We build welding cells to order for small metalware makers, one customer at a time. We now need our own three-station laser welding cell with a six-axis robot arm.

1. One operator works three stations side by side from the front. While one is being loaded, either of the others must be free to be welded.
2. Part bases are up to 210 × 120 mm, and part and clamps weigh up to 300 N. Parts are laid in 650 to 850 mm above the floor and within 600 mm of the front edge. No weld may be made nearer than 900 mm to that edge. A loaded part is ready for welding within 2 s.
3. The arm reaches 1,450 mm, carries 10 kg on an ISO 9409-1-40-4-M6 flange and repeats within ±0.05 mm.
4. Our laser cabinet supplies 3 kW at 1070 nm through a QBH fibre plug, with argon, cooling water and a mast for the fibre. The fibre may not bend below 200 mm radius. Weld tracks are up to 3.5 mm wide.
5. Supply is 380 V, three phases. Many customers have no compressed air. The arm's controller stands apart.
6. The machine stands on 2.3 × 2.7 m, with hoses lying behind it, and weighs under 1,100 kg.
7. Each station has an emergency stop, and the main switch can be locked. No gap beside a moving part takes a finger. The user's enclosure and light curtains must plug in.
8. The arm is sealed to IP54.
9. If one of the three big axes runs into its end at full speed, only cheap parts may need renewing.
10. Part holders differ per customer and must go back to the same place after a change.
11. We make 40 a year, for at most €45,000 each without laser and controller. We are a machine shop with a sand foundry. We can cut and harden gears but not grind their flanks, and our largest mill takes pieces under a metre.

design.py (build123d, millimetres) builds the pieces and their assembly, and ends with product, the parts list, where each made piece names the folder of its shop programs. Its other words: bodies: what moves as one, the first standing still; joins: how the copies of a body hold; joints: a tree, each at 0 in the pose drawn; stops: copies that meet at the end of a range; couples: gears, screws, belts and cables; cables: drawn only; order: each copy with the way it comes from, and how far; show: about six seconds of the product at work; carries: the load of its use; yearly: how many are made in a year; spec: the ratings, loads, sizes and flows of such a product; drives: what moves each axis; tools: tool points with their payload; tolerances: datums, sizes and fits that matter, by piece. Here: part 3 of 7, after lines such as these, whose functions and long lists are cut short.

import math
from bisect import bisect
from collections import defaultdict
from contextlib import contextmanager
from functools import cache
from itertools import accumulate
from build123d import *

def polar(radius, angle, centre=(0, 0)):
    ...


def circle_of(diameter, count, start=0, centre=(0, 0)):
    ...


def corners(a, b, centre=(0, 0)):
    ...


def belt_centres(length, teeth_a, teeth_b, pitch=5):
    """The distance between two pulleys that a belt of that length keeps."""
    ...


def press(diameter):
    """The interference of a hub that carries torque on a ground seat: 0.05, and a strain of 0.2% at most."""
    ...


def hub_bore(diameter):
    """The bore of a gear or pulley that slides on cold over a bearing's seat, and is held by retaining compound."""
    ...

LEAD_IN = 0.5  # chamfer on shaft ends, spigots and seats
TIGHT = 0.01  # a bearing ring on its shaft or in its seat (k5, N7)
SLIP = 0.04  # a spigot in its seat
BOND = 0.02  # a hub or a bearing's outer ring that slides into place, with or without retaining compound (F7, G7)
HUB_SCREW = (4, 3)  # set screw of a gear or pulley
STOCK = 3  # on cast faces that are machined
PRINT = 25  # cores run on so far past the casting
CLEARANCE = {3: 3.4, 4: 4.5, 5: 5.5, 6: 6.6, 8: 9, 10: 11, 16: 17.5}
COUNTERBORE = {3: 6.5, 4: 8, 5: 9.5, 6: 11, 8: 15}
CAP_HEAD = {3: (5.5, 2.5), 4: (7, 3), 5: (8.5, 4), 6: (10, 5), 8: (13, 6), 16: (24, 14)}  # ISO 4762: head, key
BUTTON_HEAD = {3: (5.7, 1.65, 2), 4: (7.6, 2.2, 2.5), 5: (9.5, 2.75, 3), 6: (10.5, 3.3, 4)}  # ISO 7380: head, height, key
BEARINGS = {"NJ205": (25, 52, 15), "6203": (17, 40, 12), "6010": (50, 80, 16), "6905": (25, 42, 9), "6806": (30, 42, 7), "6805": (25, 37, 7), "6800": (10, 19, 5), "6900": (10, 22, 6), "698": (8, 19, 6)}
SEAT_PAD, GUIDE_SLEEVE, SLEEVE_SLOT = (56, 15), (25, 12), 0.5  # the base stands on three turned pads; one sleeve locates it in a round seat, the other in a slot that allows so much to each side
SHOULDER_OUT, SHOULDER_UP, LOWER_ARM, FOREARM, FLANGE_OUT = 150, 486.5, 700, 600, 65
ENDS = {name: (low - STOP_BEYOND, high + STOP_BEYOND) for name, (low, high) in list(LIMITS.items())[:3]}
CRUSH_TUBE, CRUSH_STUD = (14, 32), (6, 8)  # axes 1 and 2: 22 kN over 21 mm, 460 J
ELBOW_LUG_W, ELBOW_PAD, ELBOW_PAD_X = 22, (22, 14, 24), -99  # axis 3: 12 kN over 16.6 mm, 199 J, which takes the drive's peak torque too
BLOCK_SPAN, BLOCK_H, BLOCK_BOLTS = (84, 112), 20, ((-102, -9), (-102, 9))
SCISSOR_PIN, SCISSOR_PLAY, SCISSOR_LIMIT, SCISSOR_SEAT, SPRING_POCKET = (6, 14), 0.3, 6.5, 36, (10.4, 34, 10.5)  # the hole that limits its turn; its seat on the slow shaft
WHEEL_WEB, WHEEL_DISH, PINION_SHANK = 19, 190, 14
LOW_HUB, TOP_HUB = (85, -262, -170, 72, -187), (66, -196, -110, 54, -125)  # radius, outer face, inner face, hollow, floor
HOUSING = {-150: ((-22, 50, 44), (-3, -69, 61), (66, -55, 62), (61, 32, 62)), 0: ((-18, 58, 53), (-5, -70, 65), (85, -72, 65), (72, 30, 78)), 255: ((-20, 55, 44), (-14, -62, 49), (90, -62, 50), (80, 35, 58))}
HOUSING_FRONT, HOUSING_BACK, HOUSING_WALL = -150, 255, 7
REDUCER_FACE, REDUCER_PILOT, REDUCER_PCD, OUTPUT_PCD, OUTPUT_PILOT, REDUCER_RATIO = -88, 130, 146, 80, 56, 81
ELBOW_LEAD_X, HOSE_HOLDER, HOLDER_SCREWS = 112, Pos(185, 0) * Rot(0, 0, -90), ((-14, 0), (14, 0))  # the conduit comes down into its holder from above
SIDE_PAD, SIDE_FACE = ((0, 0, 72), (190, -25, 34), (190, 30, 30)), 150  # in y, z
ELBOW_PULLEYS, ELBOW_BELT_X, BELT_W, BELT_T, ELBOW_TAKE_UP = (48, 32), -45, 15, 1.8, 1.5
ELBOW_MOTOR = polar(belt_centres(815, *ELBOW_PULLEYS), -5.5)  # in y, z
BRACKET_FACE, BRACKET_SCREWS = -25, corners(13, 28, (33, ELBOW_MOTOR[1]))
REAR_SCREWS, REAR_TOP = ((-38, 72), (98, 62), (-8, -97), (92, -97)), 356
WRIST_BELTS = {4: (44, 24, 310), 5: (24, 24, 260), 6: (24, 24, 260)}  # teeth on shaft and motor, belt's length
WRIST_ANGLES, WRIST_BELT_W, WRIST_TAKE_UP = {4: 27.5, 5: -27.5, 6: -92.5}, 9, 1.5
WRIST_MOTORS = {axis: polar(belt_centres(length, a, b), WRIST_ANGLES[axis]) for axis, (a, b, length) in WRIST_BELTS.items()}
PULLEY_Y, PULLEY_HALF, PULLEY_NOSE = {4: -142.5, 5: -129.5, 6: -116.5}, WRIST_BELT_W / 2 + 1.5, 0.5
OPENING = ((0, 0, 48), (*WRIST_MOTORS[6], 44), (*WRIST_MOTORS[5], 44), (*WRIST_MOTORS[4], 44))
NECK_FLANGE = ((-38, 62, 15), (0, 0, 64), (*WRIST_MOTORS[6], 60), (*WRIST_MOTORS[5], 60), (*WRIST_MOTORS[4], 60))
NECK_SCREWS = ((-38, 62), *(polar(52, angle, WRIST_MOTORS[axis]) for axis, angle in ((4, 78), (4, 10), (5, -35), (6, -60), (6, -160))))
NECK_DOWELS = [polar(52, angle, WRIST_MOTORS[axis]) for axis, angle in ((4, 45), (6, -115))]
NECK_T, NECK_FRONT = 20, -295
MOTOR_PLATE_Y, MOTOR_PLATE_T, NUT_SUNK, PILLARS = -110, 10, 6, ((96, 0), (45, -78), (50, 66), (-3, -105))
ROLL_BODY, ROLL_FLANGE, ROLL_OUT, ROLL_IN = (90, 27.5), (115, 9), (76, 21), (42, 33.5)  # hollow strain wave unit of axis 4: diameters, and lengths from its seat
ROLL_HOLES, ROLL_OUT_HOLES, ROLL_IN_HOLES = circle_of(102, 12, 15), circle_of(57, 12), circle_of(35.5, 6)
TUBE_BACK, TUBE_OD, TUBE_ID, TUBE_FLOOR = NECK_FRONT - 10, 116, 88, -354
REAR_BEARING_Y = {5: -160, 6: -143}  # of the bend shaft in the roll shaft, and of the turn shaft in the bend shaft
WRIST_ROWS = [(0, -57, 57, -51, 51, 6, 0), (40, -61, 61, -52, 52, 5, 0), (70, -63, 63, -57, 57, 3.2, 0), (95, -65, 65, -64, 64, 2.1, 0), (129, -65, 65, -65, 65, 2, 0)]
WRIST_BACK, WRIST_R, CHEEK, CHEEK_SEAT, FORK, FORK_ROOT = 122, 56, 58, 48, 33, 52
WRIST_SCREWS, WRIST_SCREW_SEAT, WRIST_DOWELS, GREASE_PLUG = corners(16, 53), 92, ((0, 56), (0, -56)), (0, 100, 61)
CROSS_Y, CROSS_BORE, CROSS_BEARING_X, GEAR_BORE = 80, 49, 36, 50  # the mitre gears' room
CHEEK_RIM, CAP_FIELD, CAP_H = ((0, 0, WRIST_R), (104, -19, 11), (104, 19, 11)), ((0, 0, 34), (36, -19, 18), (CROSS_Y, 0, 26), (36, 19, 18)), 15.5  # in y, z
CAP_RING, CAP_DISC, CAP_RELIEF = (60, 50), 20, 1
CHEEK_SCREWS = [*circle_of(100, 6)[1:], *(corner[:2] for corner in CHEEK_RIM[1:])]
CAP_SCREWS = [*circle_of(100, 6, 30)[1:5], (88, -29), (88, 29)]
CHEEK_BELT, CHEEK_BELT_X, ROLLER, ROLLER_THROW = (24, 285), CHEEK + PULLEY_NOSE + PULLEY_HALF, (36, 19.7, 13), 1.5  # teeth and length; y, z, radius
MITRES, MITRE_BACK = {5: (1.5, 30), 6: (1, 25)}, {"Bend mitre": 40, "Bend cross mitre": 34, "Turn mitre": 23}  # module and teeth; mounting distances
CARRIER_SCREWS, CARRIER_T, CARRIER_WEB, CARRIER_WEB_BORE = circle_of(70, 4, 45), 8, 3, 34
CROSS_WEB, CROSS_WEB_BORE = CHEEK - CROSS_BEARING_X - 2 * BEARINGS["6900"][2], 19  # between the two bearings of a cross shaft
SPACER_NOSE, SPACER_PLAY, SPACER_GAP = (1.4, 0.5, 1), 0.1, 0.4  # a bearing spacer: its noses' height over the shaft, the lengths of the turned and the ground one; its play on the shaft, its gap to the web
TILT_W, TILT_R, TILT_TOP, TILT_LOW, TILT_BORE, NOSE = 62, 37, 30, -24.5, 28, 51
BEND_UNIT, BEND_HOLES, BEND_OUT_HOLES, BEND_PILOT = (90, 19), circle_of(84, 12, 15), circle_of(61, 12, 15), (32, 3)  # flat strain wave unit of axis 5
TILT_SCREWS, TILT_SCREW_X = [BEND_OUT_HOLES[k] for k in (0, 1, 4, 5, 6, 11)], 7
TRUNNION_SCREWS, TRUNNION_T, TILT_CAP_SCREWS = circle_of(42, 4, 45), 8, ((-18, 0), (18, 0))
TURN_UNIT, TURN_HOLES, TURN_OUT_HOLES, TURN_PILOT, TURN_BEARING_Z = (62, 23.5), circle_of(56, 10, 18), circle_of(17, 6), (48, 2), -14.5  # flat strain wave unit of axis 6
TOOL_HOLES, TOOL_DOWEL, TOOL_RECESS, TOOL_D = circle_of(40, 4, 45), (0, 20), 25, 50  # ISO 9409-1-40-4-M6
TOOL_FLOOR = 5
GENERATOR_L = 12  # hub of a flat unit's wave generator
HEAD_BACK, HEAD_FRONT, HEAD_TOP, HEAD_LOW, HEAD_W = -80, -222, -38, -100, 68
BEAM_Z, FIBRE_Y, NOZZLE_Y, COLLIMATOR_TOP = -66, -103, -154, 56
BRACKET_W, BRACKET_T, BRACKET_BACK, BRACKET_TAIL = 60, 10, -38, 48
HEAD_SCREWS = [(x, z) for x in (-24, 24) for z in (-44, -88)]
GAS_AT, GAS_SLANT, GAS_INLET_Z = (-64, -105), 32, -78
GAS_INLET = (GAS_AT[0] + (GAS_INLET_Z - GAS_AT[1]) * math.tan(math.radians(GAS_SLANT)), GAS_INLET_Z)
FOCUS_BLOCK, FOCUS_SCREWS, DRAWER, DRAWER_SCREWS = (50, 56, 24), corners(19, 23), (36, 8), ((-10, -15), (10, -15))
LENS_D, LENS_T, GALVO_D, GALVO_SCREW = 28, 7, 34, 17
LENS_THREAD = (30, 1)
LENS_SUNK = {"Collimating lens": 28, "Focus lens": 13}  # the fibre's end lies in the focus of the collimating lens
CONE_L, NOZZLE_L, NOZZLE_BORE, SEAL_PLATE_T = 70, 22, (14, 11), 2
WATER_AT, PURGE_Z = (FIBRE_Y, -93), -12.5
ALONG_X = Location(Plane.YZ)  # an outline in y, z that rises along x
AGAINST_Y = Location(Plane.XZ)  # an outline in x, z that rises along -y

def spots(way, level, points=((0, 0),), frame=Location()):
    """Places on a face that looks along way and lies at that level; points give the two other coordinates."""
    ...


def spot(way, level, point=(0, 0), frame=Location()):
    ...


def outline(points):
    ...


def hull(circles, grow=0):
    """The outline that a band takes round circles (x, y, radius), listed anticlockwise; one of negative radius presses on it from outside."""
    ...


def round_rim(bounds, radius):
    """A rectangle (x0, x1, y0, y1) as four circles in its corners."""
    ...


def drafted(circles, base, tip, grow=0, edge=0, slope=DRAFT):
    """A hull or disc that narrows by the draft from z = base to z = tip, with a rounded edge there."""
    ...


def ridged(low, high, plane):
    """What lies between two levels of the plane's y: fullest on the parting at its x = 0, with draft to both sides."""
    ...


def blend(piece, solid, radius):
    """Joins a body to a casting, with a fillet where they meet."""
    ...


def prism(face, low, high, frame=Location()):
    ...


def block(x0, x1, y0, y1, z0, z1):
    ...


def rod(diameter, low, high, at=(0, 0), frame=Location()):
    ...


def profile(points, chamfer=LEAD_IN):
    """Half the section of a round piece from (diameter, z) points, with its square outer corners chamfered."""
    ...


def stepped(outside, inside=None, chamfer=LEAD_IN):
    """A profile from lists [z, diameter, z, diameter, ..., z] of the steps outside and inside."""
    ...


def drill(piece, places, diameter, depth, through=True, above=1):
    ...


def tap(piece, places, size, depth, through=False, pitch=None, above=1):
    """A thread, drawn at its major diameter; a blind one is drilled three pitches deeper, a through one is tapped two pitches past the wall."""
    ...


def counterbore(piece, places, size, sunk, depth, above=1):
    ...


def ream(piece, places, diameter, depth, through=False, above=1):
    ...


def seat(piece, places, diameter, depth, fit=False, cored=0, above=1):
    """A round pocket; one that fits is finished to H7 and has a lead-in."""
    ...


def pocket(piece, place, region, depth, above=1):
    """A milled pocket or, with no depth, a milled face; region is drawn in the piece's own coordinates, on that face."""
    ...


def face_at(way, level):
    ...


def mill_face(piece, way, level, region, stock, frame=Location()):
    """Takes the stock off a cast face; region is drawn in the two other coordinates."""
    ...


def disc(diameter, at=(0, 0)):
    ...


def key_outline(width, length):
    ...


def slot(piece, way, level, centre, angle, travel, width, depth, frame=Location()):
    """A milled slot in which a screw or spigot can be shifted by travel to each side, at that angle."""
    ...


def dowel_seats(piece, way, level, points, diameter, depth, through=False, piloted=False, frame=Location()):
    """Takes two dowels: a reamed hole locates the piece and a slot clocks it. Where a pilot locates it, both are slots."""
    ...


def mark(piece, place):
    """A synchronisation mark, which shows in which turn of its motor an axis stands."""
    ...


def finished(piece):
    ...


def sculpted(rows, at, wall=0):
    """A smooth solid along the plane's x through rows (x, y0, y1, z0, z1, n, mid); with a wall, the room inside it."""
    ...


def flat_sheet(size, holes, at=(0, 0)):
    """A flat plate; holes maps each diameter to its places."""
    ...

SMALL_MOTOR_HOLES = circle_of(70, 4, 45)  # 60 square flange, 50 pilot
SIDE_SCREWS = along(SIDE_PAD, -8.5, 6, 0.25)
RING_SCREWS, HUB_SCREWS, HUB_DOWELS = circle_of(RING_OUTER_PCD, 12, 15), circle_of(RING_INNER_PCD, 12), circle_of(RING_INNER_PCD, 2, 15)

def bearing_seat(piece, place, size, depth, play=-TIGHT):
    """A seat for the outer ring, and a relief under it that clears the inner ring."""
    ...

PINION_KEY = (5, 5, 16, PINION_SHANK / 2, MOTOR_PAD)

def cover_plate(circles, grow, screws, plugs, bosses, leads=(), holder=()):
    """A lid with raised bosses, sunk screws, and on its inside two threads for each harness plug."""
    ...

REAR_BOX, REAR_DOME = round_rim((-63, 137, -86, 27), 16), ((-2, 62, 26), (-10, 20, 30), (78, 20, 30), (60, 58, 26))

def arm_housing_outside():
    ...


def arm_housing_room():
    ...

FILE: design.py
@cache
def make_arm_housing():
    with BuildPart() as housing:
        add(arm_housing_outside())
        add(arm_housing_room(), mode=Mode.SUBTRACT)
        mill_face(housing, "-X", REDUCER_FACE, hull(((0, 0, 90), (-100, 25, 20), (-100, -25, 20))), 6)
        tap(housing, spots("-X", REDUCER_FACE, BLOCK_BOLTS), 8, 16)
        mark(housing, spot("+Z", 86, (REDUCER_FACE + 4, 0)))
        seat(housing, spots("-X", REDUCER_FACE), REDUCER_PILOT, 36, fit=True, cored=REDUCER_PILOT - 10)
        tap(housing, spots("-X", REDUCER_FACE, circle_of(REDUCER_PCD, 12, 15)), 6, 15)
        mill_face(housing, "+X", SIDE_FACE, hull(SIDE_PAD, 4), 7)
        tap(housing, spots("+X", SIDE_FACE, SIDE_SCREWS), 6, 20, through=True)
        mill_face(housing, "-Y", HOUSING_FRONT, hull(HOUSING[HOUSING_FRONT], 4), STOCK + 1)
        tap(housing, spots("-Y", HOUSING_FRONT, NECK_SCREWS), 8, 18.5, through=True)
        ream(housing, spots("-Y", HOUSING_FRONT, NECK_DOWELS), 6 - TIGHT, 8)
        mill_face(housing, "+Y", HOUSING_BACK, hull(HOUSING[HOUSING_BACK], 4), STOCK + 1)
        drill(housing, spots("+Y", HOUSING_BACK, [(ELBOW_LEAD_X, ELBOW_MOTOR[1])]), 32, 13)
        tap(housing, spots("+Y", HOUSING_BACK, REAR_SCREWS + tuple(BRACKET_SCREWS)), 6, 12, through=True)
    return finished(housing)


@cache
def make_stop_block():
    """Its two slanted faces lie flat on the pads of the lower arm's lug at the ends of axis 3; drawn in y, z of the housing."""
    lean = math.radians(90 - ENDS["axis 3"][1])
    side = [(-out, out * math.tan(lean) - (ELBOW_LUG_W / 2 + ELBOW_PAD[2]) / math.cos(lean)) for out in BLOCK_SPAN]
    with BuildPart() as stop:
        with BuildSketch() as face:
            Polygon(*side, *[(y, -z) for y, z in side[::-1]], align=None)
            fillet(face.vertices(), 0.5)
        extrude(amount=-BLOCK_H)
        counterbore(stop, spots("-Z", -BLOCK_H, BLOCK_BOLTS), 8, 8, BLOCK_H)
    return finished(stop)


SIDE_PLUGS = ((155, 19, 180), (155, -22, 180))  # power and signal


@cache
def make_side_cover():
    return cover_plate(SIDE_PAD, -1, SIDE_SCREWS, SIDE_PLUGS, [(0, 0, 42)], holder=HOLDER_SCREWS)


@cache
def rear_cover_outside():
    with BuildPart() as cover:
        add(drafted(HOUSING[HOUSING_BACK], STOCK - HOUSING_BACK, -HOUSING_BACK - 10, edge=4))
        add(drafted(REAR_BOX, STOCK - HOUSING_BACK, -REAR_TOP, edge=14, slope=0.02))
        add(drafted(REAR_DOME, -HOUSING_BACK - 5, -HOUSING_BACK - 40, edge=14))
    return AGAINST_Y * cover.part


@cache
def rear_cover_room():
    with BuildPart() as room:
        add(drafted(REAR_BOX, PRINT - HOUSING_BACK, 5 - REAR_TOP, -4.5, edge=9, slope=0.018))
        add(drafted(REAR_DOME, PRINT - HOUSING_BACK, -HOUSING_BACK - 35, -4.5, edge=9))
    return AGAINST_Y * room.part


@cache
def make_rear_cover():
    with BuildPart() as cover:
        add(rear_cover_outside())
        add(rear_cover_room(), mode=Mode.SUBTRACT)
        mill_face(cover, "-Y", HOUSING_BACK, hull(HOUSING[HOUSING_BACK], 4), STOCK + 1)
        counterbore(cover, spots("+Y", HOUSING_BACK + 10, REAR_SCREWS), 6, 2, 10)
    return finished(cover)


ELBOW_MOTOR_HOLES = circle_of(90, 4, 45, ELBOW_MOTOR)  # 80 square flange, 70 pilot
BOLT_SUNK = 4.5


@cache
def make_elbow_motor_bracket():
    """The motor slides in slots to tension the belt; the bolts' heads can't turn in theirs, so the nuts are tightened from one side."""
    y, z = ELBOW_MOTOR
    with BuildPart() as bracket:
        add(block(BRACKET_FACE - 10, 53, HOUSING_BACK, HOUSING_BACK + 9, z - 41, z + 41))
        add(block(BRACKET_FACE - 10, BRACKET_FACE, HOUSING_BACK, y + 44, z - 41, z + 41))
        slot(bracket, "-X", BRACKET_FACE - 10, ELBOW_MOTOR, 0, ELBOW_TAKE_UP, 70.1, 10.5)
        for hole in ELBOW_MOTOR_HOLES:
            slot(bracket, "-X", BRACKET_FACE - 10, hole, 0, ELBOW_TAKE_UP + 2, 10.3, BOLT_SUNK)
            slot(bracket, "-X", BRACKET_FACE - 10 + BOLT_SUNK, hole, 0, ELBOW_TAKE_UP, CLEARANCE[6], 10.5 - BOLT_SUNK)
        counterbore(bracket, spots("+Y", HOUSING_BACK + 9, BRACKET_SCREWS), 6, 6, 9)
    return finished(bracket)


# ================================================================ the arm: forearm
@cache
def neck_outside():
    with BuildPart() as neck:
        add(drafted(NECK_FLANGE, -HOUSING_FRONT - STOCK, NECK_T - HOUSING_FRONT, edge=6))
        with BuildSketch(Plane.XZ):
            with BuildLine():
                root = NECK_T - HOUSING_FRONT
                Polyline((TUBE_OD / 2 + 1, STOCK - NECK_FRONT), (0, STOCK - NECK_FRONT), (0, root - 8), (63, root - 8))
                Line((63, root - 8), (TUBE_OD / 2 + 1, STOCK - NECK_FRONT))
            make_face()
        revolve(axis=Axis.Z)
        blend(neck, drafted(((0, 0, 56), (20, -48, 30), (55, -18, 26), (52, 22, 22)), root - 5, root + 26, edge=8, slope=0.55), 12)  # swelling over the motor side
    return AGAINST_Y * neck.part


@cache
def neck_room():
    root, end = -HOUSING_FRONT, -NECK_FRONT
    return AGAINST_Y * Solid.revolve(profile([(0, root - PRINT), (72, root - PRINT), (72, root + 20), (100, root + 34), (98, end - 34), (72, end - 21), (72, end + PRINT), (0, end + PRINT)], 0), 360, Axis.Z)


@cache
def make_neck():
    with BuildPart() as neck:
        add(neck_outside())
        add(neck_room(), mode=Mode.SUBTRACT)
        mill_face(neck, "+Y", HOUSING_FRONT, hull(NECK_FLANGE, 4), STOCK + 1)
        seat(neck, spots("+Y", HOUSING_FRONT), BEARINGS["6010"][1] - TIGHT, 16, fit=True, cored=68)
        mill_face(neck, "-Y", NECK_FRONT, disc(TUBE_OD + 10), STOCK + 1)
        dowel_seats(neck, "+Y", HOUSING_FRONT, NECK_DOWELS, 6, 9)
        seat(neck, spots("-Y", NECK_FRONT), ROLL_BODY[0], ROLL_BODY[1] + 6, fit=True, cored=68)
        tap(neck, spots("-Y", NECK_FRONT, ROLL_HOLES), 4, 13)
        mark(neck, spot("+Z", TUBE_OD / 2 + 1.3, (0, NECK_FRONT + 6)))
        counterbore(neck, spots("-Y", HOUSING_FRONT - NECK_T, NECK_SCREWS), 8, 4, NECK_T, above=12)
        counterbore(neck, spots("-Y", HOUSING_FRONT - NECK_T, PILLARS), 6, 4, NECK_T, above=12)
    return finished(neck)


ALONG_Y = Location(Plane((0, 0, 0), (1, 0, 0), (0, 1, 0)))  # a round piece's z along the forearm's y
TUBE_FRONT = WRIST_BACK - FOREARM
ROLL_FACE, ROLL_END = NECK_FRONT - ROLL_OUT[1], NECK_FRONT + ROLL_IN[1]
ROLL_FLOOR = ROLL_END + 6
BEND_BEARING_Y = CROSS_Y + MITRE_BACK["Bend mitre"]
TURN_BEARING_Y = CROSS_Y + MITRE_BACK["Turn mitre"]


@cache
def make_roll_shaft():
    """The outermost of the three coaxial shafts, of which only the inner two run at motor speed; it is screwed to the input of the axis 4 unit. The bend shaft's rear bearing floats in its bore."""
    front, back = ROLL_END - 3, PULLEY_Y[4] + PULLEY_HALF
    with BuildPart() as shaft:
        revolve(stepped([front, 50 + TIGHT, back], [front, ROLL_IN[0], ROLL_END, 29, ROLL_FLOOR, 42 + BOND, back]), Axis.Z)
        drill(shaft, spots("-Z", ROLL_END, ROLL_IN_HOLES), CLEARANCE[3], ROLL_FLOOR - ROLL_END)
    return finished(shaft)


@cache
def make_forearm_tube():
    front, face, skirt = TUBE_FRONT, ROLL_FACE, TUBE_OD - 6
    with BuildPart() as tube:
        revolve(profile([(TUBE_ID, front), (130, front), (130, front + 6), (126, front + 18), (TUBE_OD, front + 34), (TUBE_OD, TUBE_BACK), (skirt, TUBE_BACK), (skirt, face + 3), (ROLL_OUT[0], face + 3), (ROLL_OUT[0], face), (38, face), (38, TUBE_FLOOR), (TUBE_ID, TUBE_FLOOR)]), Axis.Z)
        drill(tube, spots("+Z", face, ROLL_OUT_HOLES), 5, face - TUBE_FLOOR)
        tap(tube, spots("-Z", front, WRIST_SCREWS), 6, 18)
        dowel_seats(tube, "-Z", front, WRIST_DOWELS, 5, 7, piloted=True)
        mark(tube, spot("-Y", -TUBE_OD / 2, (0, face - 2)))
    return finished(tube)


@cache
def make_bend_shaft():
    """The middle shaft; it drives axis 5. The turn shaft's front bearing is bonded into it, and the rear one floats."""
    front, back, shoulder = TURN_BEARING_Y - FOREARM, PULLEY_Y[5] + PULLEY_HALF, BEND_BEARING_Y + 14 + CARRIER_WEB - FOREARM
    with BuildPart() as shaft:
        revolve(stepped([front, 24, front + 6, 25 + TIGHT, shoulder, 27, REAR_BEARING_Y[5], 25 + TIGHT, back], [front, 19 + BOND, front + 5, 16, REAR_BEARING_Y[6] - 1, 19 + BOND, back], 0.3), Axis.Z)
    return finished(shaft)


def wrist_shaft(*steps):
    with BuildPart() as shaft:
        revolve(stepped(steps, chamfer=0.3), Axis.Z)
    return finished(shaft)


@cache
def make_turn_shaft():
    """The innermost shaft; it drives axis 6."""
    front = TURN_BEARING_Y - FOREARM
    return wrist_shaft(front - 13, 8 + TIGHT, front, 10 + TIGHT, front + 5, 12, REAR_BEARING_Y[6], 10 + TIGHT, PULLEY_Y[6] + PULLEY_HALF)


@cache
def make_turn_spacer():
    length = PULLEY_Y[6] - PULLEY_HALF - PULLEY_NOSE - REAR_BEARING_Y[6] - 5
    with BuildPart() as spacer:
        revolve(stepped([0, 12.8, length], [0, 10.1, length], 0.3), Axis.Z)
    return finished(spacer)


def wrist_motor_holes(axis):
    return [(WRIST_MOTORS[axis][0] + x, WRIST_MOTORS[axis][1] + z) for x, z in SMALL_MOTOR_HOLES]


@cache
def make_motor_plate():
    """With the belts on, each motor is drawn out in its slots and its screws are tightened from behind; their nuts can't turn in the slots."""
    back = MOTOR_PLATE_Y + MOTOR_PLATE_T
    with BuildPart() as plate:
        add(prism(hull(OPENING, -1), -back, -MOTOR_PLATE_Y, AGAINST_Y))
        counterbore(plate, spots("+Y", back, PILLARS), 6, 6.5, MOTOR_PLATE_T)
        seat(plate, spots("-Y", MOTOR_PLATE_Y), 46, MOTOR_PLATE_T + 0.5)
        for axis, centre in WRIST_MOTORS.items():
            slot(plate, "-Y", MOTOR_PLATE_Y, centre, WRIST_ANGLES[axis], WRIST_TAKE_UP, 50.1, MOTOR_PLATE_T + 0.5)
        for width, level, depth, travel in ((8.2, 0, NUT_SUNK, WRIST_TAKE_UP + 1.5), (CLEARANCE[5], NUT_SUNK, MOTOR_PLATE_T + 0.5 - NUT_SUNK, WRIST_TAKE_UP)):
            for axis, angle in WRIST_ANGLES.items():
                for hole in wrist_motor_holes(axis):
                    slot(plate, "-Y", MOTOR_PLATE_Y + level, hole, angle, travel, width, depth)
    return finished(plate)


# ================================================================ the arm: wrist
WRIST_PLANE = Plane((0, 0, 0), (0, 1, 0), (0, 0, 1))
TILT_SIDE = TILT_W / 2
BEND_BACK = TILT_SIDE + BEND_UNIT[1]
SHAFT_END = CHEEK_BELT_X + PULLEY_HALF
ROLLER_SCREW = (ROLLER[0] - ROLLER_THROW, ROLLER[1])


@cache
def wrist_housing_outside():
    with BuildPart() as wrist:
        add(sculpted(WRIST_ROWS, WRIST_PLANE).intersect(ridged(-100, WRIST_BACK + 4, Plane((0, 0, 0), (0, 0, 1), (-1, 0, 0))))[0])
        blend(wrist, rod(2 * WRIST_R, -70, 70, frame=ALONG_X).intersect(ridged(-CHEEK - 3.5, CHEEK + 3.5, Plane((0, 0, 0), (0, 0, 1), (0, 1, 0))))[0], 12)
        for side in (1, -1):  # the fork, with draft from its middle
            add(drafted(round_rim((-FORK - 2, FORK + 2, -90, FORK_ROOT + 2), 10), side * 76, 0), mode=Mode.SUBTRACT)
        for x, z in WRIST_SCREWS:  # troughs for the screws' heads
            add(drafted(round_rim((x - 8, x + 8, FORK_ROOT - 10, WRIST_SCREW_SEAT - 2), 4), math.copysign(70, z), z - math.copysign(7, z)), mode=Mode.SUBTRACT)
    return wrist.part


@cache
def wrist_housing_room():
    return rod(CROSS_BORE - 2 * STOCK, -CHEEK - PRINT, CHEEK + PRINT, (CROSS_Y, 0), ALONG_X) + rod(GEAR_BORE - 3 * STOCK, CROSS_Y, WRIST_BACK + PRINT, frame=ALONG_Y)


@cache
def make_wrist_housing():
    with BuildPart() as wrist:
        add(wrist_housing_outside())
        add(wrist_housing_room(), mode=Mode.SUBTRACT)
        mill_face(wrist, "+Y", WRIST_BACK, disc(140), 5)
        seat(wrist, spots("+Y", WRIST_BACK), GEAR_BORE, WRIST_BACK - CROSS_Y, fit=True)
        tap(wrist, spots("+Y", WRIST_BACK, CARRIER_SCREWS), 4, 10)
        drill(wrist, spots("+Y", WRIST_BACK, WRIST_SCREWS), CLEARANCE[6], WRIST_BACK - WRIST_SCREW_SEAT)
        ream(wrist, spots("+Y", WRIST_BACK, WRIST_DOWELS), 5 - TIGHT, 6)
        seat(wrist, spots("-Y", WRIST_SCREW_SEAT - 2, WRIST_SCREWS), COUNTERBORE[6], 2, above=2)
        for side, way in ((1, "+X"), (-1, "-X")):
            top = side * (CHEEK + 7)
            pocket(wrist, spot(way, top), face_at(way, top) * hull(CHEEK_RIM, 1), CHEEK + 7 - CHEEK_SEAT)
            seat(wrist, spots(way, side * CHEEK_SEAT), BEND_UNIT[0], CHEEK_SEAT - FORK + 1, fit=True)
            seat(wrist, spots(way, side * CHEEK_SEAT, [(CROSS_Y, 0)]), CROSS_BORE, CHEEK_SEAT + 1, fit=True)
            tap(wrist, spots(way, side * CHEEK_SEAT, CHEEK_SCREWS), 4, 9)
        plug = spots("+Z", GREASE_PLUG[2], [GREASE_PLUG[:2]])
        seat(wrist, plug, 20, 0, above=7)
        tap(wrist, plug, 12, 13, pitch=1.5)
        drill(wrist, [plug[0] * Pos(0, 0, -17)], 8, GREASE_PLUG[2] - 15 - GEAR_BORE / 2)
        mark(wrist, spot("-Y", -WRIST_R, (FORK + 6, 0)))
    return finished(wrist)


@cache
def make_bend_carrier():
    """Centres the wrist in the forearm tube, and holds the bend shaft both ways on the web between its two bearings."""
    front, web = BEND_BEARING_Y, BEND_BEARING_Y + 7
    back = web + CARRIER_WEB + 7
    with BuildPart() as carrier:
        revolve(stepped([front, GEAR_BORE - SLIP, WRIST_BACK, TUBE_ID - SLIP, WRIST_BACK + CARRIER_T, 50, back], [front, 37 - TIGHT, web, CARRIER_WEB_BORE, web + CARRIER_WEB, 37 - TIGHT, back]), Axis.Z)
        drill(carrier, spots("+Z", WRIST_BACK + CARRIER_T, CARRIER_SCREWS), CLEARANCE[4], CARRIER_T)
    return finished(carrier)


def bearing_spacer(size, web, web_bore):
    """Stands between the inner rings of two bearings, so that no force passes through the balls when their shaft is pressed in.
    Its rim centres it in the web until then. It is ground to the measured thickness of its web, within 0.01."""
    shaft, (rise, low, high) = BEARINGS[size][0], SPACER_NOSE
    with BuildPart() as spacer:
        revolve(stepped([0, shaft + 2 * rise, low, web_bore - 2 * SPACER_GAP, web - high, shaft + 2 * rise, web], [0, shaft + SPACER_PLAY, web], 0.3), Axis.Z)
    return finished(spacer)


@cache
def make_bend_spacer():
    return bearing_spacer("6805", CARRIER_WEB, CARRIER_WEB_BORE)


@cache
def make_cross_spacer():
    return bearing_spacer("6900", CROSS_WEB, CROSS_WEB_BORE)


def cheek_plate(plate):
    """Carries a cross shaft, which the web between its two bearings holds both ways; z runs outward from the middle of the wrist."""
    cross, thickness = [(CROSS_Y, 0)], CHEEK - CHEEK_SEAT
    add(prism(hull(CHEEK_RIM), CHEEK_SEAT, CHEEK))
    add(rod(CROSS_BORE - SLIP, CROSS_BEARING_X, CHEEK_SEAT, cross[0]))
    seat(plate, spots("-Z", CROSS_BEARING_X, cross), 22 - TIGHT, 6, fit=True)
    seat(plate, spots("+Z", CHEEK, cross), 22 - TIGHT, 6, fit=True)
    drill(plate, spots("+Z", CHEEK - 6, cross), CROSS_WEB_BORE, CROSS_WEB)
    counterbore(plate, spots("+Z", CHEEK, CHEEK_SCREWS), 4, 5, thickness)
    tap(plate, spots("+Z", CHEEK, CAP_SCREWS), 3, 6)
    tap(plate, spots("+Z", CHEEK, [ROLLER_SCREW]), 5, 13, through=True)


@cache
def make_bend_cheek():
    with BuildPart() as plate:
        cheek_plate(plate)
        seat(plate, spots("-Z", CHEEK_SEAT), BEND_UNIT[0], BEND_BACK - CHEEK_SEAT, fit=True)
        seat(plate, spots("-Z", BEND_BACK), 22 - TIGHT, 6, fit=True)
        drill(plate, spots("+Z", CHEEK), 19, CHEEK - BEND_BACK - 6)
        tap(plate, spots("+Z", CHEEK, BEND_HOLES), 3, CHEEK - BEND_BACK, through=True)
    return finished(plate)


@cache
def make_turn_cheek():
    with BuildPart() as plate:
        add(rod(BEND_UNIT[0] - SLIP, CHEEK_SEAT - 3, CHEEK_SEAT))
        cheek_plate(plate)
        seat(plate, spots("-Z", CHEEK_SEAT - 3), 42 - TIGHT, 8, fit=True)
        drill(plate, spots("+Z", CHEEK), 38, CHEEK - CHEEK_SEAT - 5)
    return finished(plate)


@cache
def make_wrist_cap():
    """Covers the belt in a cheek."""
    with BuildPart() as cap:
        add([prism(hull(CHEEK_RIM, -1), 0, 3), prism(hull(CAP_FIELD), 3, CAP_H), rod(CAP_RING[0], CAP_H, CAP_H + CAP_RELIEF)])
        pocket(cap, spot("+Z", CAP_H + CAP_RELIEF), Pos(0, 0, CAP_H + CAP_RELIEF) * (disc(CAP_RING[1]) - disc(CAP_DISC)), CAP_RELIEF)
        pocket(cap, spot("-Z", 0), hull(CAP_FIELD, -2.5), CAP_H - 2)
        drill(cap, spots("-Z", 0, CAP_SCREWS), CLEARANCE[3], 3)
    return finished(cap)


@cache
def make_bend_cross_shaft():
    back = MITRE_BACK["Bend cross mitre"]
    return wrist_shaft(back - 13, 10 + TIGHT, back, 12.5, CROSS_BEARING_X, 10 + TIGHT, SHAFT_END)


@cache
def make_turn_cross_shaft():
    """One runs in the cheek and one in the trunnion."""
    back = MITRE_BACK["Turn mitre"]
    return wrist_shaft(back - 13, 8 + TIGHT, back, 12.5, CROSS_BEARING_X, 10 + TIGHT, SHAFT_END)


@cache
def make_bend_input_shaft():
    inner = TILT_SIDE - BEND_PILOT[1]
    return wrist_shaft(inner - 6, 10 + TIGHT, inner, 12.5, BEND_BACK - GENERATOR_L, 10 + TIGHT, SHAFT_END)


@cache
def make_turn_input_shaft():
    back = MITRE_BACK["Turn mitre"]
    return wrist_shaft(TURN_BEARING_Z - 6 - GENERATOR_L, 10 + TIGHT, TURN_BEARING_Z, 12.5, mitre_front(*MITRES[6]), 8 + TIGHT / 2, back + 6)


@cache
def make_tilt_body():
    with BuildPart() as body:
        with BuildSketch(Plane.YZ) as side:
            Circle(TILT_R)
            Rectangle(TURN_UNIT[0] + 2, -TILT_LOW, align=(Align.CENTER, Align.MAX))
            with Locations((0, (TILT_TOP + TILT_LOW) / 2)):
                Rectangle(3 * TILT_R, TILT_TOP - TILT_LOW, mode=Mode.INTERSECT)
            fillet(side.vertices().filter_by(lambda v: TILT_LOW + 1 < v.Y < -1), 10)
        extrude(amount=TILT_SIDE, both=True)
        seat(body, spots("+X", TILT_SIDE), *BEND_PILOT, fit=True)
        bearing_seat(body, spot("+X", TILT_SIDE - BEND_PILOT[1]), "6900", 6, BOND)
        drill(body, spots("+X", TILT_SIDE, TILT_SCREWS), CLEARANCE[4], TILT_SIDE - TILT_SCREW_X)
        drill(body, spots("-X", -TILT_SIDE, TILT_SCREWS), COUNTERBORE[4], TILT_SIDE + TILT_SCREW_X, through=False)
        seat(body, spots("-X", -TILT_SIDE), TILT_BORE, TILT_SIDE, fit=True)
        tap(body, spots("-X", -TILT_SIDE, TRUNNION_SCREWS), 4, 9.5)
        seat(body, spots("+Z", TILT_TOP), TILT_BORE, TILT_TOP - TURN_BEARING_Z, fit=True)
        seat(body, spots("+Z", TURN_BEARING_Z), 22 - TIGHT, 6, fit=True)
        drill(body, spots("+Z", TURN_BEARING_Z - 6), 19, TURN_BEARING_Z - 6 - TILT_LOW)
        tap(body, spots("+Z", TILT_TOP, TILT_CAP_SCREWS), 3, 7)
        seat(body, spots("-Z", TILT_LOW), *TURN_PILOT, fit=True)
        tap(body, spots("-Z", TILT_LOW, TURN_HOLES), 3, 7.5)
        mark(body, spot("+Z", TILT_TOP, (TILT_SIDE - 4, 0)))
        mark(body, spot("-Y", -TURN_UNIT[0] / 2 - 1, (0, TILT_LOW + 3)))
    return finished(body)


@cache
def make_tilt_cap():
    low, top = MITRE_BACK["Turn mitre"], TILT_TOP + 3
    with BuildPart() as cap:
        revolve(stepped([low, TILT_BORE - SLIP, TILT_TOP, 43, top], [low, 19 - TIGHT, low + 6, 16, low + 7.5, 0, top]), Axis.Z)
        drill(cap, spots("+Z", top, TILT_CAP_SCREWS), CLEARANCE[3], 3)
    return finished(cap)


@cache
def make_hollow_trunnion():
    inner, flange, shoulder = TILT_SIDE - 4, TILT_SIDE + TRUNNION_T, CHEEK_SEAT - 3
    with BuildPart() as trunnion:
        revolve(stepped([inner, TILT_BORE - SLIP, TILT_SIDE, 2 * TILT_R, flange, 33, shoulder, 30 + TIGHT, CHEEK], [inner, 22 + BOND, CROSS_BEARING_X + 6, CROSS_WEB_BORE, CHEEK - 6, 22 + BOND, CHEEK]), Axis.Z)
        drill(trunnion, spots("+Z", flange, TRUNNION_SCREWS), CLEARANCE[4], TRUNNION_T)
    return finished(trunnion)

@cache
def make_tool_flange():
    floor = -NOSE - TOOL_FLOOR
    with BuildPart() as flange:
        revolve(stepped([-FLANGE_OUT, TOOL_D, -NOSE, 10 - SLIP, 3 - NOSE], [-FLANGE_OUT, TOOL_RECESS, floor, 0, 3 - NOSE]), Axis.Z)
        tap(flange, spots("-Z", -FLANGE_OUT, TOOL_HOLES), 6, FLANGE_OUT - NOSE, through=True)
        ream(flange, spots("-Z", -FLANGE_OUT, [TOOL_DOWEL]), 6, 9)
        drill(flange, spots("-Z", floor, TURN_OUT_HOLES), CLEARANCE[4], TOOL_FLOOR)
        mark(flange, spot("-Y", -TOOL_D / 2, (0, -NOSE - 4)))
    return finished(flange)


# ================================================================ welding head
GAS_FRAME = Pos(0, *GAS_AT) * Rot(-GAS_SLANT, 0, 0)


@cache
def make_head_bracket():
    slant = lambda y: (y, GAS_AT[1] - (y - GAS_AT[0]) * math.tan(math.radians(GAS_SLANT)))
    heel = slant(BRACKET_BACK - 10)
    with BuildPart() as bracket:
        with BuildSketch(Plane.YZ):
            Polygon((BRACKET_TAIL, 0), (HEAD_BACK, 0), slant(HEAD_BACK), heel, (BRACKET_BACK, heel[1]), (BRACKET_BACK, -BRACKET_T), (BRACKET_TAIL, -BRACKET_T), align=None)
        extrude(amount=BRACKET_W / 2, both=True)
        add(rod(TOOL_RECESS - SLIP, 0, 4))
        drill(bracket, spots("+Z", 0, TOOL_HOLES), CLEARANCE[6], BRACKET_T)
        ream(bracket, spots("+Z", 0, [TOOL_DOWEL]), 6 - 2 * TIGHT, BRACKET_T, through=True)
        drill(bracket, spots("-Y", HEAD_BACK, HEAD_SCREWS), CLEARANCE[5], BRACKET_BACK - HEAD_BACK)
        tap(bracket, spots("-X", -BRACKET_W / 2, [GAS_INLET]), 6, 8)
        drill(bracket, spots("-X", -BRACKET_W / 2, [GAS_INLET]), 5, BRACKET_W / 2 + 2, through=False)
        tap(bracket, spots("-Z", 0, frame=GAS_FRAME), 16, 12, pitch=1.5)
        drill(bracket, spots("-Z", 16, frame=GAS_FRAME), 6, 19, through=False)
    return finished(bracket)


GALVO_SIDE = spot("+X", HEAD_W / 2, (FIBRE_Y, BEAM_Z))
GALVO_FRONT = spot("-Y", HEAD_FRONT, (0, BEAM_Z))
GALVO_HOLES = corners(GALVO_SCREW, GALVO_SCREW)


def lens_seat(piece, place, sunk, beam):
    """A fine thread for the retaining ring, the seat of the lens, and the way for the beam."""
    tap(piece, [place], LENS_THREAD[0], sunk - 6, pitch=LENS_THREAD[1])
    seat(piece, [place * Pos(0, 0, 4 - sunk)], LENS_D + 0.1, 4)
    drill(piece, [place * Pos(0, 0, -sunk)], LENS_D - 2, beam, through=False)


@cache
def make_head_body():
    with BuildPart() as body:
        with BuildSketch(Plane.XY.offset(HEAD_LOW)):
            with Locations((0, (HEAD_BACK + HEAD_FRONT) / 2)):
                RectangleRounded(HEAD_W, HEAD_BACK - HEAD_FRONT, 4)
        extrude(amount=HEAD_TOP - HEAD_LOW)
        drill(body, [GALVO_FRONT], GALVO_D, HEAD_BACK - HEAD_FRONT - 6, through=False)
        drill(body, [GALVO_SIDE], GALVO_D, HEAD_W / 2, through=False)
        for galvo in (GALVO_FRONT, GALVO_SIDE):
            tap(body, spots("+Z", 0, GALVO_HOLES, galvo), 3, 7)
        tap(body, spots("+Z", HEAD_TOP, [(0, FIBRE_Y)]), 36, 11, through=True, pitch=1.5)
        tap(body, spots("+Z", HEAD_TOP, [(0, NOZZLE_Y)]), 12, 13, through=True, pitch=0.5)  # M12 x 0.5 lens mount
        lens_seat(body, spot("-Z", HEAD_LOW, (0, NOZZLE_Y)), LENS_SUNK["Focus lens"], 14)
        tap(body, spots("-Z", HEAD_LOW, FOCUS_SCREWS, Pos(0, NOZZLE_Y)), 4, 9)
        tap(body, spots("+Y", HEAD_BACK, HEAD_SCREWS), 5, 10)
        for side, way in ((1, "+X"), (-1, "-X")):  # cooling water runs across, under the mirrors' room
            tap(body, spots(way, side * HEAD_W / 2, [WATER_AT]), 6, 7)
            drill(body, spots(way, side * HEAD_W / 2, [WATER_AT]), 5, HEAD_W / 2)
    return finished(body)


@cache
def make_collimator():
    top = COLLIMATOR_TOP - HEAD_TOP
    with BuildPart() as tube:
        revolve(stepped([-8, 36, -3, 33.7, 0, 42, top], [-8, 18.5, top]), Axis.Z)
        tap(tube, spots("+Z", top), 20, 14, pitch=1.5)
        lens_seat(tube, spot("-Z", -8), LENS_SUNK["Collimating lens"], 50)
    return finished(tube)


@cache
def make_focus_block():
    length, width, height = FOCUS_BLOCK
    with BuildPart() as holder:
        with BuildSketch():
            RectangleRounded(length, width, 3)
        extrude(amount=-height)
        add(prism(hull(round_rim((-20, length, -DRAWER[0] / 2, DRAWER[0] / 2), 8)), -DRAWER[1], 0), mode=Mode.SUBTRACT)
        tap(holder, spots("-Z", -height), 30, 9, pitch=1)
        drill(holder, spots("-Z", 12 - height), 25, height - 12 - DRAWER[1])
        counterbore(holder, spots("-Z", -height, FOCUS_SCREWS), 4, 6 + SEAL_PLATE_T, height)
        tap(holder, spots("-X", -length / 2, [(0, PURGE_Z)]), 6, 6.5)  # argon comes in under the cover glass, keeps the fume off it, and shields the pool as it leaves the nozzle
        drill(holder, spots("-X", -length / 2, [(0, PURGE_Z)]), 3, 13)
        tap(holder, spots("+X", length / 2, DRAWER_SCREWS), 3, 6)
    return finished(holder)


@cache
def make_seal_plate():
    """Closes the lens's thread over the drawer, and is the face that the cover glass's seal presses on."""
    with BuildPart() as plate:
        add(flat_sheet((*FOCUS_BLOCK[:2], SEAL_PLATE_T), {LENS_D - 4: [(0, 0)], CLEARANCE[4]: FOCUS_SCREWS}))
    return finished(plate)


@cache
def make_glass_drawer():
    face = FOCUS_BLOCK[0] / 2
    with BuildPart() as drawer:
        add(prism(hull(round_rim((-19.5, face + 6, 0.2 - DRAWER[0] / 2, DRAWER[0] / 2 - 0.2), 8)), 0.1 - DRAWER[1], -0.1))
        add(block(face, face + 6, 0.2 - DRAWER[0] / 2, DRAWER[0] / 2 - 0.2, -20, -0.1))
        seat(drawer, spots("+Z", -0.1), LENS_D + 0.1, 5.4)
        drill(drawer, spots("+Z", -5.5), LENS_D - 4, DRAWER[1] - 5.6)
        drill(drawer, spots("+X", face + 6, DRAWER_SCREWS), CLEARANCE[3], 6)
    return finished(drawer)


@cache
def make_nozzle_cone():
    with BuildPart() as cone:
        revolve(profile([(30, 8), (30, 2), (28.5, 2), (28.5, 0), (44, 0), (44, -8), (23, -42), (20, -CONE_L), (15, -CONE_L), (15, 8)]), Axis.Z)
        drill(cone, spots("+Z", 8), 20, 44, through=False)
        tap(cone, spots("-Z", -CONE_L), 16, 9, pitch=1)
    return finished(cone)


@cache
def make_gas_pipe():
    """Lays a second stream of argon over the seam behind the pool."""
    with BuildPart() as pipe:
        revolve(profile([(6, 10), (16, 10), (16, 3), (13.7, 3), (13.7, 0), (22, 0), (22, -60), (18, -64), (18, -92), (10, -114), (6, -114)]), Axis.Z)
        drill(pipe, spots("+Z", 10), 10, 79, through=False)
    return finished(pipe)


# ================================================================ bought parts, drawn to their catalogue sizes
def turned(outside, inside=None, chamfer=0):
    with BuildPart() as part:
        revolve(stepped(outside, inside, chamfer), Axis.Z)
    return part.part


def hexagon(across, low, high):
    return prism(outline(circle_of(across / math.cos(math.pi / 6), 6)), low, high)


def built(*solids, less=()):
    with BuildPart() as part:
        add(list(solids))
        if less:
            add(list(less), mode=Mode.SUBTRACT)
    return part.part


@cache
def make_cap_screw(size, length):
    head, key = CAP_HEAD[size]
    return built(turned([-length, size, 0, head, size]), less=[hexagon(key, 0.45 * size, size)])


@cache
def make_button_screw(size, length):
    head, high, key = BUTTON_HEAD[size]
    dome = Solid.revolve(profile([(0, -length), (size, -length), (size, 0), (head, 0), (head, 0.15 * high), (0.85 * head, 0.55 * high), (0.45 * head, high), (0, high)], 0), 360, Axis.Z)
    return built(dome, less=[hexagon(key, 0.3 * high, high)])


@cache
def make_hexagon_bolt(length):
    return built(hexagon(10, 0, 4), rod(6, -length, 0))


@cache
def make_motor_nut():
    return built(hexagon(10, 0, 5.2), turned([5.2, 9, 7]), less=[rod(6, -1, 8)])


@cache
def make_clinch_nut():
    return turned([-0.9, 5.4, 0, 7.9, 2], [-0.9, 4, 2])


@cache
def make_washer(bore, outside, thickness):
    return turned([0, outside, thickness], [0, bore, thickness])


@cache
def make_dowel(diameter, length):
    return turned([0, diameter, length], chamfer=0.4)


@cache
def make_key(width, height, length):
    return built(prism(key_outline(width, length), 0, height))


def race(size):
    bore, outside, width = BEARINGS[size]
    return bore, round(bore + 0.32 * (outside - bore), 1), outside, width


@cache
def make_inner_ring(size):
    bore, split, _, width = race(size)
    return turned([0, split, width], [0, bore, width], 0.3)


@cache
def make_outer_ring(size):
    """With the balls and the two seals."""
    _, split, outside, width = race(size)
    return turned([0, outside, width], [0, split + 0.1, width], 0.3)


@cache
def make_lip_seal(bore, outside, width):
    lip = bore + 0.25 * (outside - bore)
    with BuildPart() as seal:
        revolve(profile([(bore + 1, 0), (outside - 1, 0), (outside, 0.5), (outside, width), (outside - 4, width), (outside - 4, 2), (lip, 2), (lip, width - 2), (bore, width - 3)], 0), Axis.Z)
    return seal.part


# ---------------------------------------------------------------- main bearing of axes 1 and 2
MAIN_RING_D = 90  # bore
MAIN_RING_OD = 210  # outer diameter
MAIN_RING_B = 25  # width
MAIN_RING_PITCH = 147.5  # rollers' circle
MAIN_RING_ROLLER = 10.0  # roller diameter, about
MAIN_RING_N = 12  # holes in each ring
MAIN_RING_PCI = 112  # inner ring's holes' circle
MAIN_RING_TH = 8  # both rings' threads, right through


@cache
def make_main_ring_outer_ring():
    p, h, c = MAIN_RING_PITCH / 2, MAIN_RING_ROLLER * 0.707, MAIN_RING_B / 2
    with BuildPart() as ring:
        with BuildSketch(Plane.XZ):
            with BuildLine():  # the V is the rollers' track
                Polyline((p + 0.25, 0), (MAIN_RING_OD / 2, 0), (MAIN_RING_OD / 2, MAIN_RING_B), (p + 0.25, MAIN_RING_B), (p + 0.25, c + h), (p + 0.25 + h, c), (p + 0.25, c - h), close=True)
            make_face()
        revolve(axis=Axis.Z)
        chamfer(ring.edges().filter_by(GeomType.CIRCLE).group_by(SortBy.RADIUS)[-1], MAIN_RING_B * 0.05)
        with Locations(*RING_SCREWS):
            Cylinder(MAIN_RING_TH / 2, 2 * MAIN_RING_B, mode=Mode.SUBTRACT)  # tapped through
    return ring.part


@cache
def make_main_ring_inner_ring():
    p, h, c = MAIN_RING_PITCH / 2, MAIN_RING_ROLLER * 0.707, MAIN_RING_B / 2
    with BuildPart() as ring:
        with BuildSketch(Plane.XZ):
            with BuildLine():
                Polyline((MAIN_RING_D / 2, 0), (p - 0.25, 0), (p - 0.25, c - h), (p, c - h), (p + h, c), (p, c + h), (p - 0.25, c + h), (p - 0.25, MAIN_RING_B), (MAIN_RING_D / 2, MAIN_RING_B), close=True)
            make_face()
        revolve(axis=Axis.Z)
        chamfer(ring.edges().filter_by(GeomType.CIRCLE).group_by(SortBy.RADIUS)[0], MAIN_RING_B * 0.05)
        with PolarLocations(MAIN_RING_PCI / 2, MAIN_RING_N):
            Cylinder(MAIN_RING_TH / 2, 2 * MAIN_RING_B, mode=Mode.SUBTRACT)  # tapped through
    return ring.part


# ---------------------------------------------------------------- servo motors: flange face on z = 0, shaft toward -z
# square, flange, stator's end, brake's end, length, pilot, bolt circle, bolt hole, shaft, shaft's length
SERVOS = {"main": (100, 12, 138, 172, 212, 95, 115, 9, 24, 12), "elbow": (80, 8, 98, 128, 150, 70, 90, 6.6, 19, 30), "slide": (60, 7, 90, 90, 120, 50, 70, 5.5, 14, 30), "wrist": (60, 7, 90, 120, 145, 50, 70, 5.5, 14, 48)}
MOTOR_SOCKETS, SOCKET_NOSE = ((76, 100), (84, 186)), 40  # power and resolver: from the axis, from the flange


def angled_socket(out, z):
    return [rod(24, 42, out, frame=Pos(0, 0, z) * Rot(-90, 0, 0)), ALONG_X * Pos(out, z, 0) * turned([-15, 27, 16, 23, SOCKET_NOSE], chamfer=2)]


def servo_section(square):
    """A square with its corners hollowed for the flange screws."""
    return hull(round_rim((-square / 2, square / 2, -square / 2, square / 2), 3)) - [disc(0.3 * square, p) for p in corners(0.45 * square, 0.45 * square)]


@cache
def make_servo_stator(kind):
    square, flange, stator, _, _, pilot, pcd, hole, shaft, _ = SERVOS[kind]
    with BuildPart() as case:
        add(prism(servo_section(square - 4), 1, stator))
        add(prism(hull(round_rim((-square / 2, square / 2, -square / 2, square / 2), 0.08 * square)), 0, flange))
        add(prism(servo_section(square), stator - 12, stator))
        add([rod(hole, -1, flange, p) for p in circle_of(pcd, 4, 45)], mode=Mode.SUBTRACT)
        add(rod(pilot - SLIP, -3, 0))
        add(turned([-4, shaft + 0.1, flange + 4, 0.55 * square, stator - 8, 0.2 * square + 0.1, stator + 1]), mode=Mode.SUBTRACT)
        if kind == "main":
            add(angled_socket(*MOTOR_SOCKETS[0]))
    return case.part


@cache
def make_servo_rotor(kind):
    """A main motor has a hollow shaft with a keyway, for its pinion."""
    square, flange, stator, brake, length, _, _, _, shaft, reach = SERVOS[kind]
    rotor = turned([-reach, shaft, flange + 5, 0.55 * square - 1.5, stator - 9, 0.2 * square, length - 8])
    key, end = PINION_KEY[0], 26 - reach
    return built(rotor, less=[rod(PINION_SHANK, -reach, end), block(0, PINION_SHANK / 2 + 2.3, -key / 2, key / 2, -reach, end - 3)]) if kind == "main" else rotor


@cache
def make_servo_brake(kind):
    square, _, stator, brake, *_ = SERVOS[kind]
    return turned([stator, square - 2, brake], [stator, 0.2 * square + 0.1, brake])


@cache
def make_servo_feedback(kind):
    """The end cap, with the resolver or encoder and its socket."""
    square, _, _, brake, length, *_ = SERVOS[kind]
    cap = turned([brake, square - 2, length], [brake, 0.2 * square + 0.1, length - 6, 0, length], 0.03 * square)
    if kind == "main":
        return built(cap, block(-20, 20, 30, 56, brake + 1, length - 8), *angled_socket(*MOTOR_SOCKETS[1]))
    if kind == "elbow":
        return built(cap, *(rod(13, -46, -30, (y, ELBOW_LEAD_X - BRACKET_FACE), ALONG_X) for y in (-8, 8)))
    return built(cap, *(rod(14, length, length + 4, (x, 0)) for x in (-12, 12)))


# ---------------------------------------------------------------- hollow cycloidal reducer of axis 3: flange seat on z = 0, output toward -z
REDUCER_OUT = TOP_HUB[2] - REDUCER_FACE
PULLEY_SEAT = ELBOW_BELT_X - REDUCER_FACE


@cache
def make_reducer_case():
    holes = [Pos(p) * turned([-17, 11, -9, 6.6, 1]) for p in circle_of(REDUCER_PCD, 12, 15)]
    return built(turned([-16, 160, 0, REDUCER_PILOT - SLIP, 32], [-16, 104.2, 24, 46, 32], LEAD_IN), less=holes)


@cache
def make_reducer_output():
    """With the sleeve that shields the harness from the input shaft."""
    output = turned([REDUCER_OUT - 4, OUTPUT_PILOT - SLIP, REDUCER_OUT, 104, 23.8], [REDUCER_OUT - 4, 30, -4, 45.4, 23.8], LEAD_IN)
    return built(output, turned([-5, 33, PULLEY_SEAT + 11], [-5, 30, PULLEY_SEAT + 11]), less=[rod(8, REDUCER_OUT - 1, REDUCER_OUT + 18, p) for p in circle_of(OUTPUT_PCD, 8)])


@cache
def make_reducer_input():
    return turned([-3.8, 45, PULLEY_SEAT + 9], [-3.8, 34, PULLEY_SEAT + 9])


# ---------------------------------------------------------------- HTD 5M pulleys and belts, drawn at the pulleys' outside diameter
def pulley_d(count):
    return round(count * 5 / math.pi - 1.14, 2)


PULLEYS = {  # teeth, bore, belt's width, flanged, nose; of the two pulleys of a belt one is plain, so that the belt slides on and off
    "Reducer pulley": (ELBOW_PULLEYS[0], 45, BELT_W, False, 0),
    "Elbow motor pulley": (ELBOW_PULLEYS[1], 19, BELT_W, True, 0),
    "Wrist motor pulley": (WRIST_BELTS[4][1], 14, WRIST_BELT_W, False, 0),
    "Roll pulley": (WRIST_BELTS[4][0], 50, WRIST_BELT_W, True, 0),
    "Bend pulley": (WRIST_BELTS[5][0], 25, WRIST_BELT_W, True, 0),
    "Wrist pulley": (CHEEK_BELT[0], 10, WRIST_BELT_W, True, PULLEY_NOSE),
    "Plain wrist pulley": (CHEEK_BELT[0], 10, WRIST_BELT_W, False, PULLEY_NOSE),
}


@cache
def make_pulley(count, bore, width, flanged, nose):
    """A nose bears on a bearing's inner ring; the set screw lies sunk under the teeth."""
    tip, half = pulley_d(count), width / 2 + 1.5
    steps = [-half, tip + 5, 1 - half, tip, half - 1, tip + 5, half] if flanged else [-half, tip, half]
    if nose:
        steps = [-half - nose, bore + 2.5, *steps]
    return built(turned(steps, [steps[0], hub_bore(bore), half]), less=[rod(HUB_SCREW[0], 0, tip, frame=ALONG_X)])


def belt_round(wheels, width):
    return built(prism(hull(wheels, BELT_T) - hull(wheels), -width / 2, width / 2))


@cache
def make_belt(teeth_a, teeth_b, length, width):
    return belt_round(((0, 0, pulley_d(teeth_a) / 2), (belt_centres(length, teeth_a, teeth_b), 0, pulley_d(teeth_b) / 2)), width)


@cache
def make_cheek_belt():
    radius = pulley_d(CHEEK_BELT[0]) / 2
    return belt_round(((0, 0, radius), (CROSS_Y, 0, radius), (*ROLLER[:2], -ROLLER[2] - BELT_T)), WRIST_BELT_W)


@cache
def make_belt_roller():
    """Its hub is turned by the hexagon about an off-centre screw, and then clamped."""
    off = Pos(-ROLLER_THROW, 0)
    return built(turned([0, 16, 1.5, 2 * ROLLER[2], 11]), hexagon(16, 11, 13), less=[off * turned([-1, 5.3, 6, 9.5, 14])])


# ---------------------------------------------------------------- strain wave units of the wrist, each with its crossed roller output bearing
@cache
def make_roll_unit_case():
    """Its flange seats on z = 0, and the output looks along z."""
    (body, deep), (flange, thickness), (out, high) = ROLL_BODY, ROLL_FLANGE, ROLL_OUT
    return built(turned([-deep, body - SLIP, 0, flange, thickness, body, high - 4], [-deep, 35.2, 2, out + 0.1, high - 4], LEAD_IN), less=[rod(CLEARANCE[4], -1, thickness + 1, p) for p in ROLL_HOLES])


@cache
def make_roll_unit_output():
    out, high = ROLL_OUT
    return built(turned([2.1, out - SLIP, high], [2.1, 35.2, high], LEAD_IN), less=[rod(4, high - 8, high + 1, p) for p in ROLL_OUT_HOLES])


@cache
def make_roll_unit_input():
    end, low, top = ROLL_IN[0] - SLIP, -ROLL_IN[1], ROLL_OUT[1] + 1
    return built(turned([low, end, -ROLL_BODY[1] - 0.1, 35.1, top], [low, 29, top], 0.3), less=[rod(3, low - 1, low + 5, p) for p in ROLL_IN_HOLES])


@cache
def make_bend_unit_case():
    """Drawn in place: z runs outward from the middle of the wrist."""
    face = TILT_SIDE + 1
    holes = [Pos(p) * turned([face - 1, 5.7, face + 3.5, CLEARANCE[3], BEND_BACK + 1]) for p in BEND_HOLES]
    return built(turned([face, BEND_UNIT[0] - SLIP, BEND_BACK], [face, 70.1, BEND_BACK - 2, 50.2, BEND_BACK]), less=holes)


@cache
def make_bend_unit_output():
    low, back = TILT_SIDE - BEND_PILOT[1], BEND_BACK - 2.1
    return built(turned([low, BEND_PILOT[0] - SLIP, TILT_SIDE, 70, back], [low, 24, BEND_BACK - GENERATOR_L - 1, 50.2, back], 0.3), less=[rod(4, TILT_SIDE - 1, TILT_SIDE + 8, p) for p in BEND_OUT_HOLES])


@cache
def make_wave_generator(diameter):
    """Its hub ends on z = 0, against a bearing's inner ring."""
    return turned([-GENERATOR_L, 20, 3 - GENERATOR_L, diameter, -4.5, 12.5, 0], [-GENERATOR_L, hub_bore(10), 0])


@cache
def make_turn_unit_case():
    """Drawn in place on the tilting body."""
    front, top = TILT_LOW - TURN_UNIT[1], TILT_LOW + TURN_PILOT[1] - 0.2
    case = turned([front, TURN_UNIT[0], TILT_LOW, TURN_PILOT[0] - SLIP, top], [front, 46.1, TILT_LOW - 11, 42.2, top], 0.3)
    return built(case, less=[rod(CLEARANCE[3], front - 1, top, p) for p in TURN_HOLES])


@cache
def make_turn_unit_output():
    back = TILT_LOW - 11.1
    output = turned([-NOSE, 46, back, 42, TILT_LOW - 1], [-NOSE, 10, 4 - NOSE, 0, back, 40, TILT_LOW - 1], 0.3)
    return built(output, less=[rod(4, -NOSE - 1, 8.5 - NOSE, p) for p in TURN_OUT_HOLES])


# ---------------------------------------------------------------- stock mitre gears, with the apex at the origin and a tooth on +x
MITRE_GEARS = {"Bend mitre": (5, 25, 36, 28.5), "Bend cross mitre": (5, 10, 30, 12.5), "Turn mitre": (6, 8, 20, 11)}  # axis; diameters of bore, hub and nose
MITRE_SCREW = 4.5  # from the back


def on_pitch_cone(module, count, along, above):
    """Radius and z of a point that lies a share along the pitch cone, and some modules above it as measured at the heel."""
    pitch, rise = module * count / 2, above * module / math.sqrt(2)
    return along * (pitch + rise), along * (pitch - rise)


def mitre_front(module, count):
    return math.floor(on_pitch_cone(module, count, 0.7, -1.25)[1])


@cache
def make_mitre(name):
    """Straight 20 degree teeth, 0.3 of the cone long, with spherical involute flanks."""
    axis, bore, hub, nose = MITRE_GEARS[name]
    (module, count), back = MITRES[axis], MITRE_BACK[name]
    base = math.asin(math.cos(math.radians(20)) / math.sqrt(2))
    unrolled = lambda cone: math.acos(min(1, math.cos(cone) / math.cos(base))) / math.sin(base) - math.acos(min(1, math.tan(base) / math.tan(cone)))
    rays, middle = [], Vector(1, 0, 1) / (module * count)
    for side in (1, -1):
        for above in (-1.6, -1, -0.5, 0, 0.5, 1)[::side]:
            radius, z = on_pitch_cone(module, count, 1, above)
            half = (math.pi / 2 - 0.04) / count + unrolled(math.pi / 4) - unrolled(math.atan2(radius, z))
            rays.append(Vector(*polar(radius, side * math.degrees(half)), z))
    tooth = Solid.make_loft([Wire.make_polygon([ray * (along / ray.dot(middle)) for ray in rays]) for along in (0.71, 1)], ruled=True)
    toe, heel, rim = (on_pitch_cone(module, count, along, above) for along, above in ((0.7, -1.25), (1.01, -1.25), (1.01, -3)))
    front, inside = mitre_front(module, count), hub_bore(bore)
    with BuildPart() as gear:
        revolve(profile([(inside, front), (2 * toe[0] - 2, front), *((2 * r, z) for r, z in (toe, heel, rim)), (hub, rim[1]), (hub, back - 1), (nose, back - 1), (nose, back), (inside, back)], 0), Axis.Z)
        with PolarLocations(0, count):
            add(tooth)
        add(rod(HUB_SCREW[0], 0, hub, (0, back - MITRE_SCREW), ALONG_X), mode=Mode.SUBTRACT)
    return gear.part


@cache
def make_oil_plug():
    return built(turned([-10, 12, 0, 18, 4], chamfer=0.6), less=[hexagon(6, -3, 4)])


@cache
def make_set_screw(size, length):
    return built(turned([-length, size, 0], chamfer=0.12 * size), less=[hexagon(size / 2, -0.39 * length, 0)])


@cache
def make_spring_pin():
    diameter, length = SCISSOR_PIN
    return turned([0, diameter + 2 * TIGHT, length], [0, diameter - 2.4, length], 0.4)


@cache
def make_crush_tube():
    (diameter, length), (stud, deep) = CRUSH_TUBE, CRUSH_STUD
    return built(turned([-deep, stud, 0, diameter, length], chamfer=0.3), less=[hexagon(4, length - 3, length)])


@cache
def make_stop_pad():
    length, width, thickness = ELBOW_PAD
    return built(block(-length / 2, length / 2, -width / 2, width / 2, 0, thickness))


@cache
def make_guide_sleeve():
    diameter, length = GUIDE_SLEEVE
    return turned([-length / 2, diameter + press(diameter), 0, diameter - 2 * TIGHT, length / 2], [-length / 2, CLEARANCE[16], length / 2], LEAD_IN)


@cache
def make_earth_lug():
    """A ring for M6 with a barrel that is crimped on the wire."""
    barrel = ALONG_X * Pos(0, 3.4)
    return built(rod(12, 0, 1), block(0, 14, -2.4, 2.4, 0, 1), rod(6.7, 13, 26.5, frame=barrel), less=[rod(6.4, -1, 2), rod(4, 19, 27, frame=barrel)])


@cache
def make_pillar():
    length = MOTOR_PLATE_Y - HOUSING_FRONT
    return built(hexagon(10, 0, length), less=[rod(6, 0, 16), rod(6, length - 16, length)])
